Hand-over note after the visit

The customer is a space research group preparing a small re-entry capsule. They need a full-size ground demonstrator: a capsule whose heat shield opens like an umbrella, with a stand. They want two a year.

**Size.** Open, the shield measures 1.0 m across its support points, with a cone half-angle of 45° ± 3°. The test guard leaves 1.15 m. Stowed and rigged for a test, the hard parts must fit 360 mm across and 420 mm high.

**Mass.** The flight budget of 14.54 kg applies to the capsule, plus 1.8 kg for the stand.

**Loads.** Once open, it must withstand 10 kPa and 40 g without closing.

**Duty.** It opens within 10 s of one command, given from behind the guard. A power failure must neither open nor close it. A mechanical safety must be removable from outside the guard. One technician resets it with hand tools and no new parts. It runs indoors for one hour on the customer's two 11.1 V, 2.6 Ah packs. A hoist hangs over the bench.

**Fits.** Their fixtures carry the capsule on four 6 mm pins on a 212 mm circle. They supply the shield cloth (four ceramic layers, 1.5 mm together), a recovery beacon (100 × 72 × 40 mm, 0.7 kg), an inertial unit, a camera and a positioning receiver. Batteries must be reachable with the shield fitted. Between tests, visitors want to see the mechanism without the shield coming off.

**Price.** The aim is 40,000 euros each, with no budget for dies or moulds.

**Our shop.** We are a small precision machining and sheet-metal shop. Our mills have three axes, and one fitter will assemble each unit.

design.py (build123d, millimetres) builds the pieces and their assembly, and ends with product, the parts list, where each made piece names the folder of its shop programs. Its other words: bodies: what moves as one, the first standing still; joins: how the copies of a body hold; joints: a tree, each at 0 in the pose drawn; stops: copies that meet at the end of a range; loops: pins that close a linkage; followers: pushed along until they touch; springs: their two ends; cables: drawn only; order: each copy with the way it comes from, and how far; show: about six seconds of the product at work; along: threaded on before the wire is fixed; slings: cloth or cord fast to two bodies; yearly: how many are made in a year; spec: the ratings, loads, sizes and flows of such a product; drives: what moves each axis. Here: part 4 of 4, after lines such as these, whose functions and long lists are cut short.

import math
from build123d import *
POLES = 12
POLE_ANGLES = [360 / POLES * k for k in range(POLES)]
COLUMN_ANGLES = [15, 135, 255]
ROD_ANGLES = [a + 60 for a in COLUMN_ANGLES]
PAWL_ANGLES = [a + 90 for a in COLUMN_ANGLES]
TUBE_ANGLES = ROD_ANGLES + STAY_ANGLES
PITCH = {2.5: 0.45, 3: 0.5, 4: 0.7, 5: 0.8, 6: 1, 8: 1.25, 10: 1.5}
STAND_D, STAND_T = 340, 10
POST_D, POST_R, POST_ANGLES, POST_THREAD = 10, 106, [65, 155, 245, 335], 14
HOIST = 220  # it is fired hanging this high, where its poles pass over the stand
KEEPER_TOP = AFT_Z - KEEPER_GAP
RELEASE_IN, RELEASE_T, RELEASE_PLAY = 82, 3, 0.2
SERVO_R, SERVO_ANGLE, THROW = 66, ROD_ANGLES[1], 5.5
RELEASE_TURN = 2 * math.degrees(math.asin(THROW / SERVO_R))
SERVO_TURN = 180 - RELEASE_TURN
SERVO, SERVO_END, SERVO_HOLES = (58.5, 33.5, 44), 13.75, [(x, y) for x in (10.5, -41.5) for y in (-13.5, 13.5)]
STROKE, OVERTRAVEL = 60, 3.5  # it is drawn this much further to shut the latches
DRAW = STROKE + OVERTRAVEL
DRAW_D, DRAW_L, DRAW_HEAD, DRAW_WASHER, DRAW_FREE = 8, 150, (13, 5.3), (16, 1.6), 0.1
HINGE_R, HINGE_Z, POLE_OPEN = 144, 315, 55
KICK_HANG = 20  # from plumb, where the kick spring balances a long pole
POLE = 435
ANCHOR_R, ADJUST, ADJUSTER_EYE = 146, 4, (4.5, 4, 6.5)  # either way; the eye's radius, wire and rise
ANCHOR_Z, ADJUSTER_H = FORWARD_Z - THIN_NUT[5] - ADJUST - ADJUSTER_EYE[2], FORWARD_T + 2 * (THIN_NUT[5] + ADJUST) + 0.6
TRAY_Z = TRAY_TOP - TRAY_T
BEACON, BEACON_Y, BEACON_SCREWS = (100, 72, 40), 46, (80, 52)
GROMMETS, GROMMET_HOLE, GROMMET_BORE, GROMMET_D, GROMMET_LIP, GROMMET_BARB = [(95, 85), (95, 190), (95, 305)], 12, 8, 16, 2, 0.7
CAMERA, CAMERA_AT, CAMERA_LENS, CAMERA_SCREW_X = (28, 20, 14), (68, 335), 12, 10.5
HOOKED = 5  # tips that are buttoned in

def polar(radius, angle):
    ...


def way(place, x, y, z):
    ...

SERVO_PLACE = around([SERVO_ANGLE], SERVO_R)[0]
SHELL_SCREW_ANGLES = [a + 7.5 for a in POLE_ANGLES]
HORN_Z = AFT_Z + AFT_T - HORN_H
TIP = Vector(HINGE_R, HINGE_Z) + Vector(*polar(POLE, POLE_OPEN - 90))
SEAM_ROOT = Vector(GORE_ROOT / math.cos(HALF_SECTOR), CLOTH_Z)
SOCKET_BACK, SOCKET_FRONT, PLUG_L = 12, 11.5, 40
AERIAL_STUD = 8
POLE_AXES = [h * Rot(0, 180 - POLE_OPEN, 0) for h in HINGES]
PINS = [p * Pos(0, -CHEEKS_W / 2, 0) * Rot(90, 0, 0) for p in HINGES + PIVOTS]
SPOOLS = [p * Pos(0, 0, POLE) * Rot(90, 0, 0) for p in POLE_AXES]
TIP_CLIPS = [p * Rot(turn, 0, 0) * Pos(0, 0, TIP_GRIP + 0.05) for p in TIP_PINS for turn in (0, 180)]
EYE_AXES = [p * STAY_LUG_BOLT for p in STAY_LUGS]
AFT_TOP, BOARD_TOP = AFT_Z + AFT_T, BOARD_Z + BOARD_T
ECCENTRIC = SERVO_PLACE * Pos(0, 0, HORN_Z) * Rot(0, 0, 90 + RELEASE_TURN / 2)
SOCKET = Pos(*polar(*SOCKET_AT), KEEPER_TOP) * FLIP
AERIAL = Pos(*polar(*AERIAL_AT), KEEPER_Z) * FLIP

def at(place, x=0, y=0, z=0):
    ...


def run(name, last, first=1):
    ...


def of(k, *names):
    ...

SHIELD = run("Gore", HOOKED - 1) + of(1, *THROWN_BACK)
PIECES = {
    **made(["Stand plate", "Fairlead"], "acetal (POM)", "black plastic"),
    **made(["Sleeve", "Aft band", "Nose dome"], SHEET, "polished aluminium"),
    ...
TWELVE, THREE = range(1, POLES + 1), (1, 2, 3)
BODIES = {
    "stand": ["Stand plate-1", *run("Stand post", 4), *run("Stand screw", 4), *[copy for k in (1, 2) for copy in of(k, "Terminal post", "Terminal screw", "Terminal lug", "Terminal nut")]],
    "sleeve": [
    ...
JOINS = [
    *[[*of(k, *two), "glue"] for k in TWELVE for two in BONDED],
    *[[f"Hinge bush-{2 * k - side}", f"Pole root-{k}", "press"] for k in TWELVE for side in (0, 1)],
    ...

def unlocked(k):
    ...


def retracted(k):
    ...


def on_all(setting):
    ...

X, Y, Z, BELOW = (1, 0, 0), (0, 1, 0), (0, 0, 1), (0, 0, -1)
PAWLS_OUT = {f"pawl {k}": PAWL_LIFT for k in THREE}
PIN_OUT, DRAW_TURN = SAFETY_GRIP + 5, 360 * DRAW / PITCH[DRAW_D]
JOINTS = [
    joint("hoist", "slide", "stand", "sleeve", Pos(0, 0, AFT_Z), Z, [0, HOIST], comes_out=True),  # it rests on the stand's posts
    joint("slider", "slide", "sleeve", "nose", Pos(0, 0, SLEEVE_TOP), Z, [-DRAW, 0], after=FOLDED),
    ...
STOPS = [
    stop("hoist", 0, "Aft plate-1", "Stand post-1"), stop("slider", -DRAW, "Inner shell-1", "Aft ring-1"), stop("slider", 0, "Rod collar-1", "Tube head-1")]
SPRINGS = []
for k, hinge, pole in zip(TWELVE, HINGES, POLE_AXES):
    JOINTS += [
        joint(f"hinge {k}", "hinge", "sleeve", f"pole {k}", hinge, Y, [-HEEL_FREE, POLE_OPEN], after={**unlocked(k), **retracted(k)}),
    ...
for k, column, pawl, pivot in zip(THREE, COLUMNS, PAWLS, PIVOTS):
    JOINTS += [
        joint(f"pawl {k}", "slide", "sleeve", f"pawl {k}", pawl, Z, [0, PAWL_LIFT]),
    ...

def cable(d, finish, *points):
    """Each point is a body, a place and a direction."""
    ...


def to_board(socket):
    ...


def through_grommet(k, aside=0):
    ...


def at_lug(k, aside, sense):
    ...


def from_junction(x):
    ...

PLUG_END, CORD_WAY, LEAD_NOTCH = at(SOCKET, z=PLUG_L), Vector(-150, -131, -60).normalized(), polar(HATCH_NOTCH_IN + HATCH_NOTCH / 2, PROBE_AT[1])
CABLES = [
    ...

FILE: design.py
    cable(3, "black rubber", from_junction(-13), ("sleeve", (34, -8, 196), (0, -1, 0.2)),
          ("sleeve", (8, -58, 200), (0.3, -1, 0.3)), ("nose", (*polar(*GROMMETS[2]), TRAY_Z - 60), Z), *through_grommet(3), ("nose", (38, -69, BOARD_TOP + 17), (-1, 0.5, 0)), to_board("receiver")),
    cable(2.5, "black rubber", ("sleeve", at(AERIAL, z=-AERIAL_STUD), Z), ("sleeve", (66, 20, 185), (0.3, -1, 0.5)), ("nose", (78, 12, TRAY_Z - 60), (0, 0.5, 1)), ("nose", (BEACON[0] / 2, 30, TRAY_Z - 20), (-1, 0, 0))),
    cable(3, "red rubber", from_junction(20), ("sleeve", at(SERVO_PLACE, -25, -SERVO[1] / 2, AFT_TOP + 34), way(SERVO_PLACE, *Y))),
    cable(5, "red rubber", from_junction(10), ("sleeve", (-5, 49, AFT_TOP + 32), (-0.2, 1, 0)), ("sleeve", at(SOCKET, z=-34), BELOW), ("sleeve", at(SOCKET, z=-SOCKET_BACK), BELOW)),
    cable(3, "black rubber", from_junction(-20), ("sleeve", (48, -2, AFT_TOP + 34), (0.6, -1, 0)), ("sleeve", (*polar(*CAMERA_AT), KEEPER_TOP + CAMERA[2]), BELOW)),
    # the firing lead lies loose on the stand, and rises with the capsule
    cable(5, "red rubber", ("sleeve", PLUG_END, BELOW), ("sleeve", (-30, 20, 42), (-0.5, -1, 0.1)), ("sleeve", (-78, -52, 62), (-0.5, -1, 0)), ("stand", (-100, -160, 16), (0, -1, -0.5)),
          ("stand", (-85, -230, 2.5), (0.3, -1, 0)), ("stand", (-46, -322, 2.5), (0.6, -1, 0))),
    # earth: from the firing lead's screen at the plug to the terminals, and on to the bench. The first length, 500 mm, lies in a bow
    # on the stand, and spans 270 mm when the capsule is hoisted
    cable(2, "black rubber", ("sleeve", (PLUG_END[0] - 4, *PLUG_END[1:]), BELOW), ("stand", (18, 40, STAND_T + 1), (1, -1, 0)), ("stand", (25, -25, STAND_T + 1), (-0.5, -1, 0)),
          ("stand", (-30, -25, STAND_T + 1), (-0.6, 1, 0)), ("stand", (-48, 75, STAND_T + 1), (-0.6, 1, 0)), ("stand", (-118, 68, STAND_T + 1), (-0.4, -1, 0)), at_lug(1, 1, -1)),
    cable(2, "black rubber", at_lug(1, -1, 1), ("stand", (-100, -25, 35), (1, -0.2, -0.3)), ("stand", (-60, -42, 42), (0.3, -1, 0.8)), at_lug(2, 1, -1)),
    cable(2, "black rubber", at_lug(2, -1, 1), ("stand", (-50, -62, 35), (0, -1, -1)), ("stand", (-70, -125, 12), (-0.5, -1, 0)), ("stand", (-96, -175, 7), (-0.2, -1, -0.2)), ("stand", (-92, -230, 1), (0.4, -1, 0)), ("stand", (-52, -324, 1), (0.6, -1, 0))),
]


def put(copies, direction=Z, travel=40):
    return {"put": [copies] if isinstance(copies, str) else copies, "from": list(direction), "travel": travel}


def group(name, steps, direction=Z, travel=40):
    return [{"group": name, "steps": steps}, put("@" + name, direction, travel)]


def first(copy):
    return {"put": [copy]}


def outward(angle):
    return (*polar(1, angle), 0)


def screw_pairs(name, angles, start=0):
    return [put(run(name, start + 2 * k, start + 2 * k - 1), outward(a), 20) for k, a in enumerate(angles, 1)]


def pinned(k):
    place = PINS[k - 1]
    return [put(f"Hinge pin-{k}", way(place, *Z), 30), put(f"Pin clip-{k}", way(place, -1, 0, 0), 8)]


def pole_steps(k):
    pole = POLE_AXES[k - 1]
    along, back, across, other_side, above = (way(pole, *v) for v in (Z, (0, 0, -1), Y, (0, -1, 0), (-1, 0, 0)))

    def lock(stage, n):
        return group(f"{stage.lower()} lock {k}", [first(f"{stage} lock-{k}"), put(f"Lock spring-{n}", above, 30)], along, 35)

    def stage(name):
        return group(f"{name.lower()} stage {k}", [first(f"{name} tube-{k}"), put(f"{name} piston-{k}", back, 15)], along, 70)

    return [
        first(f"Pole root-{k}"), put(f"Hinge bush-{2 * k - 1}", other_side, 10), put(f"Hinge bush-{2 * k}", across, 10),
        put(f"Outer tube-{k}", along, 30), put(f"Outer spring-{k}", along, 135),
        *lock("Outer", k), *stage("Middle"),
        put(f"Outer mouth-{k}", along, 160), put(f"Lock key-{k}", above, 10),
        put(f"Inner spring-{k}", along, 165), *lock("Middle", POLES + k), *stage("Inner"), put(f"Middle mouth-{k}", along, 160), put(f"Lock key-{POLES + k}", above, 10),
        put(f"Tip plug-{k}", along, 15), put(f"Tip spool-{k}", along, 15), put(f"Tip pin-{k}", across, 30),
        put(f"Kick spring-{k}", back, 25), put(f"Hinge bracket-{k}", outward(POLE_ANGLES[k - 1] + 180), 25), *pinned(k)]


def stay_steps(k):
    """A finished stay goes on, or comes off, by two nuts and a set screw."""
    axis = EYE_AXES[k - 1]
    out, inward, aside = way(axis, *Z), way(axis, *BELOW), -9 if POLE_ANGLES[k - 1] + 15 in ROD_ANGLES + COLUMN_ANGLES else 9
    return [
        *group(f"adjuster {k}", [first(f"Wire adjuster-{k}"), put(f"Adjuster nut-{POLES + k}")], BELOW, 25), put(f"Adjuster nut-{k}", Z, 10),
        put(f"Stay nipple-{k}", way(POLE_AXES[k - 1], *Z), 12), put(f"Nipple screw-{k}", way(SPOOLS[k - 1], *Z), 12),
        *group(f"wire eye {k}", [first(f"Wire eye-{k}"), put(f"Eye nut-{k}", inward, 20)], out, 20),
        {"put": [f"Eye nut-{POLES + k}"], "path": [way(axis, 0, 0, -8), way(axis, 0, aside, 0), way(axis, 0, 0, 55)]}]


def laid(copies):
    return [{"put": [copy], "in_place": "tied"} for copy in copies]


ORDER = [
    first("Aft plate-1"), put("Aft ring-1"), put(run("Aft screw", POLES), BELOW), put(run("Stay lug", POLES), BELOW), put(run("Lug screw", POLES)), put("Draw hub-1", BELOW), put(run("Hub screw", 3)),
    put(of(1, "Servo case", "Servo horn")), put(run("Servo screw", 4), BELOW), put("Eccentric-1", BELOW), put(run("Horn screw", 3), BELOW), put("Junction block-1"), put(run("Junction screw", 2)),
    put(run("Clevis", 3), BELOW), put(run("Clevis screw", 6)), put(run("Keeper standoff", 3), BELOW), put(run("Keeper screw", 3)), put("Sleeve-1"), put("Aft band-1", Z, 190),
    *[put(f"Band screw-{k}", outward(a), 14) for k, a in zip(TWELVE, POLE_ANGLES)],
    *[step for k, a in zip(THREE, COLUMN_ANGLES) for step in group(f"leg {k}", [first(f"Leg-{k}"), put(f"Main guide-{k}", Z, 90), put(f"Guide screw-{k}", BELOW, 20)], outward(a))],
    *[put(f"Tube foot-{k}", outward(a)) for k, a in enumerate(TUBE_ANGLES, 1)],
    *screw_pairs("Foot screw", COLUMN_ANGLES + TUBE_ANGLES),
    put(run("Column tube", 3), Z, 170), *[put(f"Oil screw-{k}", outward(a), 8) for k, a in zip(THREE, COLUMN_ANGLES)], put(run("Upright tube", 6)), put(run("Main spring", 3), Z, 240),
    *[step for k in THREE for step in group(f"column {k}", [
        first(f"Column head-{k}"), put(f"Column bush-{k}"), put(f"Plunger-{k}", Z, 110), put(f"Plunger piston-{k}", BELOW, 15), put(f"Plunger plug-{k}", Z, 20)], Z, 190)],
    *[step for k in THREE for step in group(f"rod {k}", [
        first(f"Tube head-{k}"), put(f"Rod bush-{k}", Z, 20), put(f"Hold-down rod-{k}", BELOW, 150), put(f"Rod collar-{k}", BELOW, 120), put(f"Collar pin-{k}", outward(ROD_ANGLES[k - 1]), 20)], Z, 150)],
    put(run("Rod flange", 3), Z, 10), put(run("Tube head", 6, 4)), put(run("Stay cap", 3), Z, 20), put("Hinge ring-1", Z, 150), *screw_pairs("Head screw", COLUMN_ANGLES + TUBE_ANGLES),
    *group("inner body", [
        first("Forward plate-1"), put(run("Tray standoff", 6), BELOW), put(run("Tray screw", 6)), put("Forward ring-1", BELOW, 70), put(run("Forward screw", POLES)),
        *group("tray", [
            first("Tray-1"), put(run("Grommet", 3), Z, 10), put(run("Board standoff", 4)), put("Draw post-1", BELOW), put("Post screw-1"),
            put("Beacon-1", BELOW), put(run("Beacon screw", 4)), put("Board-1"), put(run("Board screw", 4)),
            *[put(of(k, "Damper tube", "Damper rod"), BELOW) for k in THREE], put(of(1, "Gauge body", "Gauge rod"), BELOW), put(run("Damper nut", 3) + ["Gauge nut-1"])], BELOW),
        put(run("Tray screw", 12, 7), BELOW), put("Inner shell-1", BELOW, 300),
        *[put(f"Shell screw-{k}", outward(a), 12) for k, a in enumerate(SHELL_SCREW_ANGLES, 1)]], Z, 310),
    # the inner body now stands 40 mm high on the free springs; the draw bolt takes it down to the rods
    put(run("Rod screw", 3)), put("Draw washer-1", BELOW), put("Draw bolt-1", BELOW, DRAW_L + 5), put(run("Rod screw", 6, 4)), put(run("Damper nut", 6, 4) + ["Gauge nut-2"], BELOW),
    put("Release ring-1", BELOW),
    *group("keeper", [
        first("Keeper plate-1"), put("Camera-1"), put(run("Camera screw", 2), BELOW), put("Ground socket-1"), put("Socket nut-1", BELOW),
        put(["Receiver-1", "Beacon aerial-1", "Fairlead-1"], BELOW), put(run("Receiver screw", 2) + run("Fairlead screw", 2) + ["Aerial nut-1"])], BELOW, 70),
    put(run("Keeper screw", 6, 4), BELOW), put(["Ground plug-1", "Lifting eye-1"], BELOW, 20), put("Safety pin-1", BELOW, 50),
    put(run("Latch", 3), BELOW), *[step for k in THREE for step in (*pinned(POLES + k), put(f"Stop pin-{k}", way(PINS[POLES + k - 1], *Z), 30))],
    *[step for k, a in zip(THREE, PAWL_ANGLES) for step in group(f"pawl {k}", [
        first(f"Pawl block-{k}"), put(f"Pawl spring-{k}", outward(a + 180), 20), put(f"Pawl-{k}", outward(a + 180), 30), put(f"Pawl nut-{k}", outward(a), 10)], outward(a), 25)],
    *screw_pairs("Head screw", PAWL_ANGLES, 18),
    *[step for k, a in zip(TWELVE, POLE_ANGLES) for step in group(f"pole {k}", pole_steps(k), outward(a))],
    *screw_pairs("Bracket screw", POLE_ANGLES),
    *[step for k in TWELVE for step in stay_steps(k)],
    put(run("Nose post", POLES)), put("Clamp ring-1"),
    # the cloth is sewn whole, and all its tabs are laid on the clamp ring here; the gores that are thrown back over the nose come after it
    *laid(SHIELD[:HOOKED]), put("Nose carrier-1"), put("Temperature probe-1"),
    *group("hatch", [
        first("Hatch-1"), put("Lifting post-1"), put("Lifting screw-1", BELOW), put(["Inertial unit-1", *run("Battery pack", 2)], BELOW), put(run("Inertial screw", 2)),
        put(run("Pack screw", 4), BELOW), put(of(1, "Isolator", "Isolator knob"), BELOW), put("Isolator nut-1")], Z, 60),
    put(run("Hatch screw", 6)), put("Nose dome-1"), put("Dome screw-1"),
    *laid(SHIELD[HOOKED:]), put(run("Nose screw", POLES), BELOW, 30), *laid(run("Tip loop", POLES)),
    *[put(f"Tip clip-{k}", way(place, -1, 0, 0), 8) for k, place in enumerate(TIP_CLIPS, 1)],
    *group("stand", [
        first("Stand plate-1"), put(run("Stand post", 4) + run("Terminal post", 2)), put(run("Stand screw", 4) + run("Terminal screw", 2), BELOW),
        put(run("Terminal lug", 2)), put(run("Terminal nut", 2))], BELOW, 140),
]


def every(name, numbers, value):
    return {f"{name} {k}": value for k in numbers}


def hanging_on(anchor, slider):
    """The swing of a long pole whose tip is tied to this place on the nose; where the tie is slack, the kick spring holds it."""
    arm = anchor + Vector(0, slider) - Vector(HINGE_R, HINGE_Z)
    spread = math.acos(max((arm.length ** 2 + POLE ** 2 - (TIP - anchor).length ** 2) / (2 * arm.length * POLE), -1))
    return round(min(POLE_OPEN - 180 + math.degrees(spread + math.atan2(arm.X, arm.Y)), POLE_OPEN - KICK_HANG), 1)


def spread_at(slider):
    """The slider lifts the poles: those that are buttoned in by the cloth, the others by their upper wires."""
    return {"slider": slider, **{f"hinge {k}": hanging_on(SEAM_ROOT if k <= HOOKED else Vector(ANCHOR_R, ANCHOR_Z), slider) for k in TWELVE}}


def drawn_to(slider):
    return {**spread_at(slider), "draw bolt": -360 * slider / PITCH[DRAW_D]}


SHOW = [
    {"move": {"hoist": HOIST, **PAWLS_OUT, "safety pin": PIN_OUT}, "seconds": 0.6},
    *[{"move": drawn_to(slider), "seconds": 0.2} for slider in (-15, -30, -42, -DRAW)],
    {"move": {"release": SERVO_TURN, **on_all(unlocked)}, "seconds": 1},
    {"move": {**on_all(retracted), **every("hinge", TWELVE, POLE_OPEN), "draw bolt": 0, "slider": -STROKE}, "seconds": 0.7},
    {"move": {"release": SERVO_TURN / 2}, "seconds": 0.5},
    {"move": {**every("middle tube", TWELVE, 0), **every("inner tube", TWELVE, 0), **spread_at(-STROKE)}, "seconds": 0.6},
    {"move": {**every("outer lock", TWELVE, 0), **every("middle lock", TWELVE, 0), "release": 0}, "seconds": 0.5},
    *[{"move": spread_at(slider), "seconds": 0.3} for slider in (-42, -30, -15, 0)],
    {"move": {"hoist": 0, **every("pawl", THREE, 0), "safety pin": 0}, "seconds": 0.6},
]

product = {
    "name": "Deployable heat shield capsule, ground demonstrator",
    "yearly": 2,
    "pieces": PIECES,
    "bodies": BODIES,
    "joins": JOINS,
    "joints": JOINTS,
    "stops": STOPS,
    "springs": SPRINGS,
    "loops": [{"between": ["release ring", "eccentric"], "type": "slot", "at": at(ECCENTRIC, THROW, 0, KEEPER_TOP + RELEASE_T / 2 - HORN_Z), "axis": list(Z), "along": list(outward(SERVO_ANGLE + RELEASE_TURN / 2))}],
    "followers": [{"joint": f"latch {k}", "between": of(k, "Latch", "Hold-down rod") + ["Release ring-1"], "toward": -1} for k in THREE],
    "slings": [[gore, "nose", f"inner {k}"] for k, gore in enumerate(SHIELD[:HOOKED], 1)],
    # With 145 N on each heel and 21 N in each stow eye, the coated ring asks 2.4 N m of the servo for half a second
    "drives": [{"joint": "release", "by": of(1, "Servo case", "Servo horn"), "rated": 1.8, "peak": 9.2, "speed": 168}],
    "cables": CABLES,
    "order": ORDER,
    "show": SHOW,
    "spec": {
        "size": [1015, 1015, None],
        "grams": 14540 + 1800,  # the flight design's budget, and an estimate for the stand
        "volts": 11.1,
        "run_hours": 1,
        "mates": [["Aft plate-1", f"PCD {2 * POST_R}"]],
        # Open, the slider has 1050 N: the upper wires take 330 N (40 N each), the cloth 345 N (40 N a tip) and friction 100 N, which leaves 275 N on
        # its collars. At 10 kPa and 40 g the cloth pulls 1.1 kN down on each nose post and puts 1.43 kN into each pole, and each pawl carries 3.8 kN.
        "loads": [
            {"on": "Nose dome-1", "newtons": 750, "way": list(BELOW)},
            {"on": "Tip spool-7", "newtons": 1430, "way": way(POLE_AXES[6], *BELOW), "at": at(SPOOLS[6])},
            {"on": "Tip pin-2", "newtons": 1430, "way": way(POLE_AXES[1], *BELOW)}]},
}
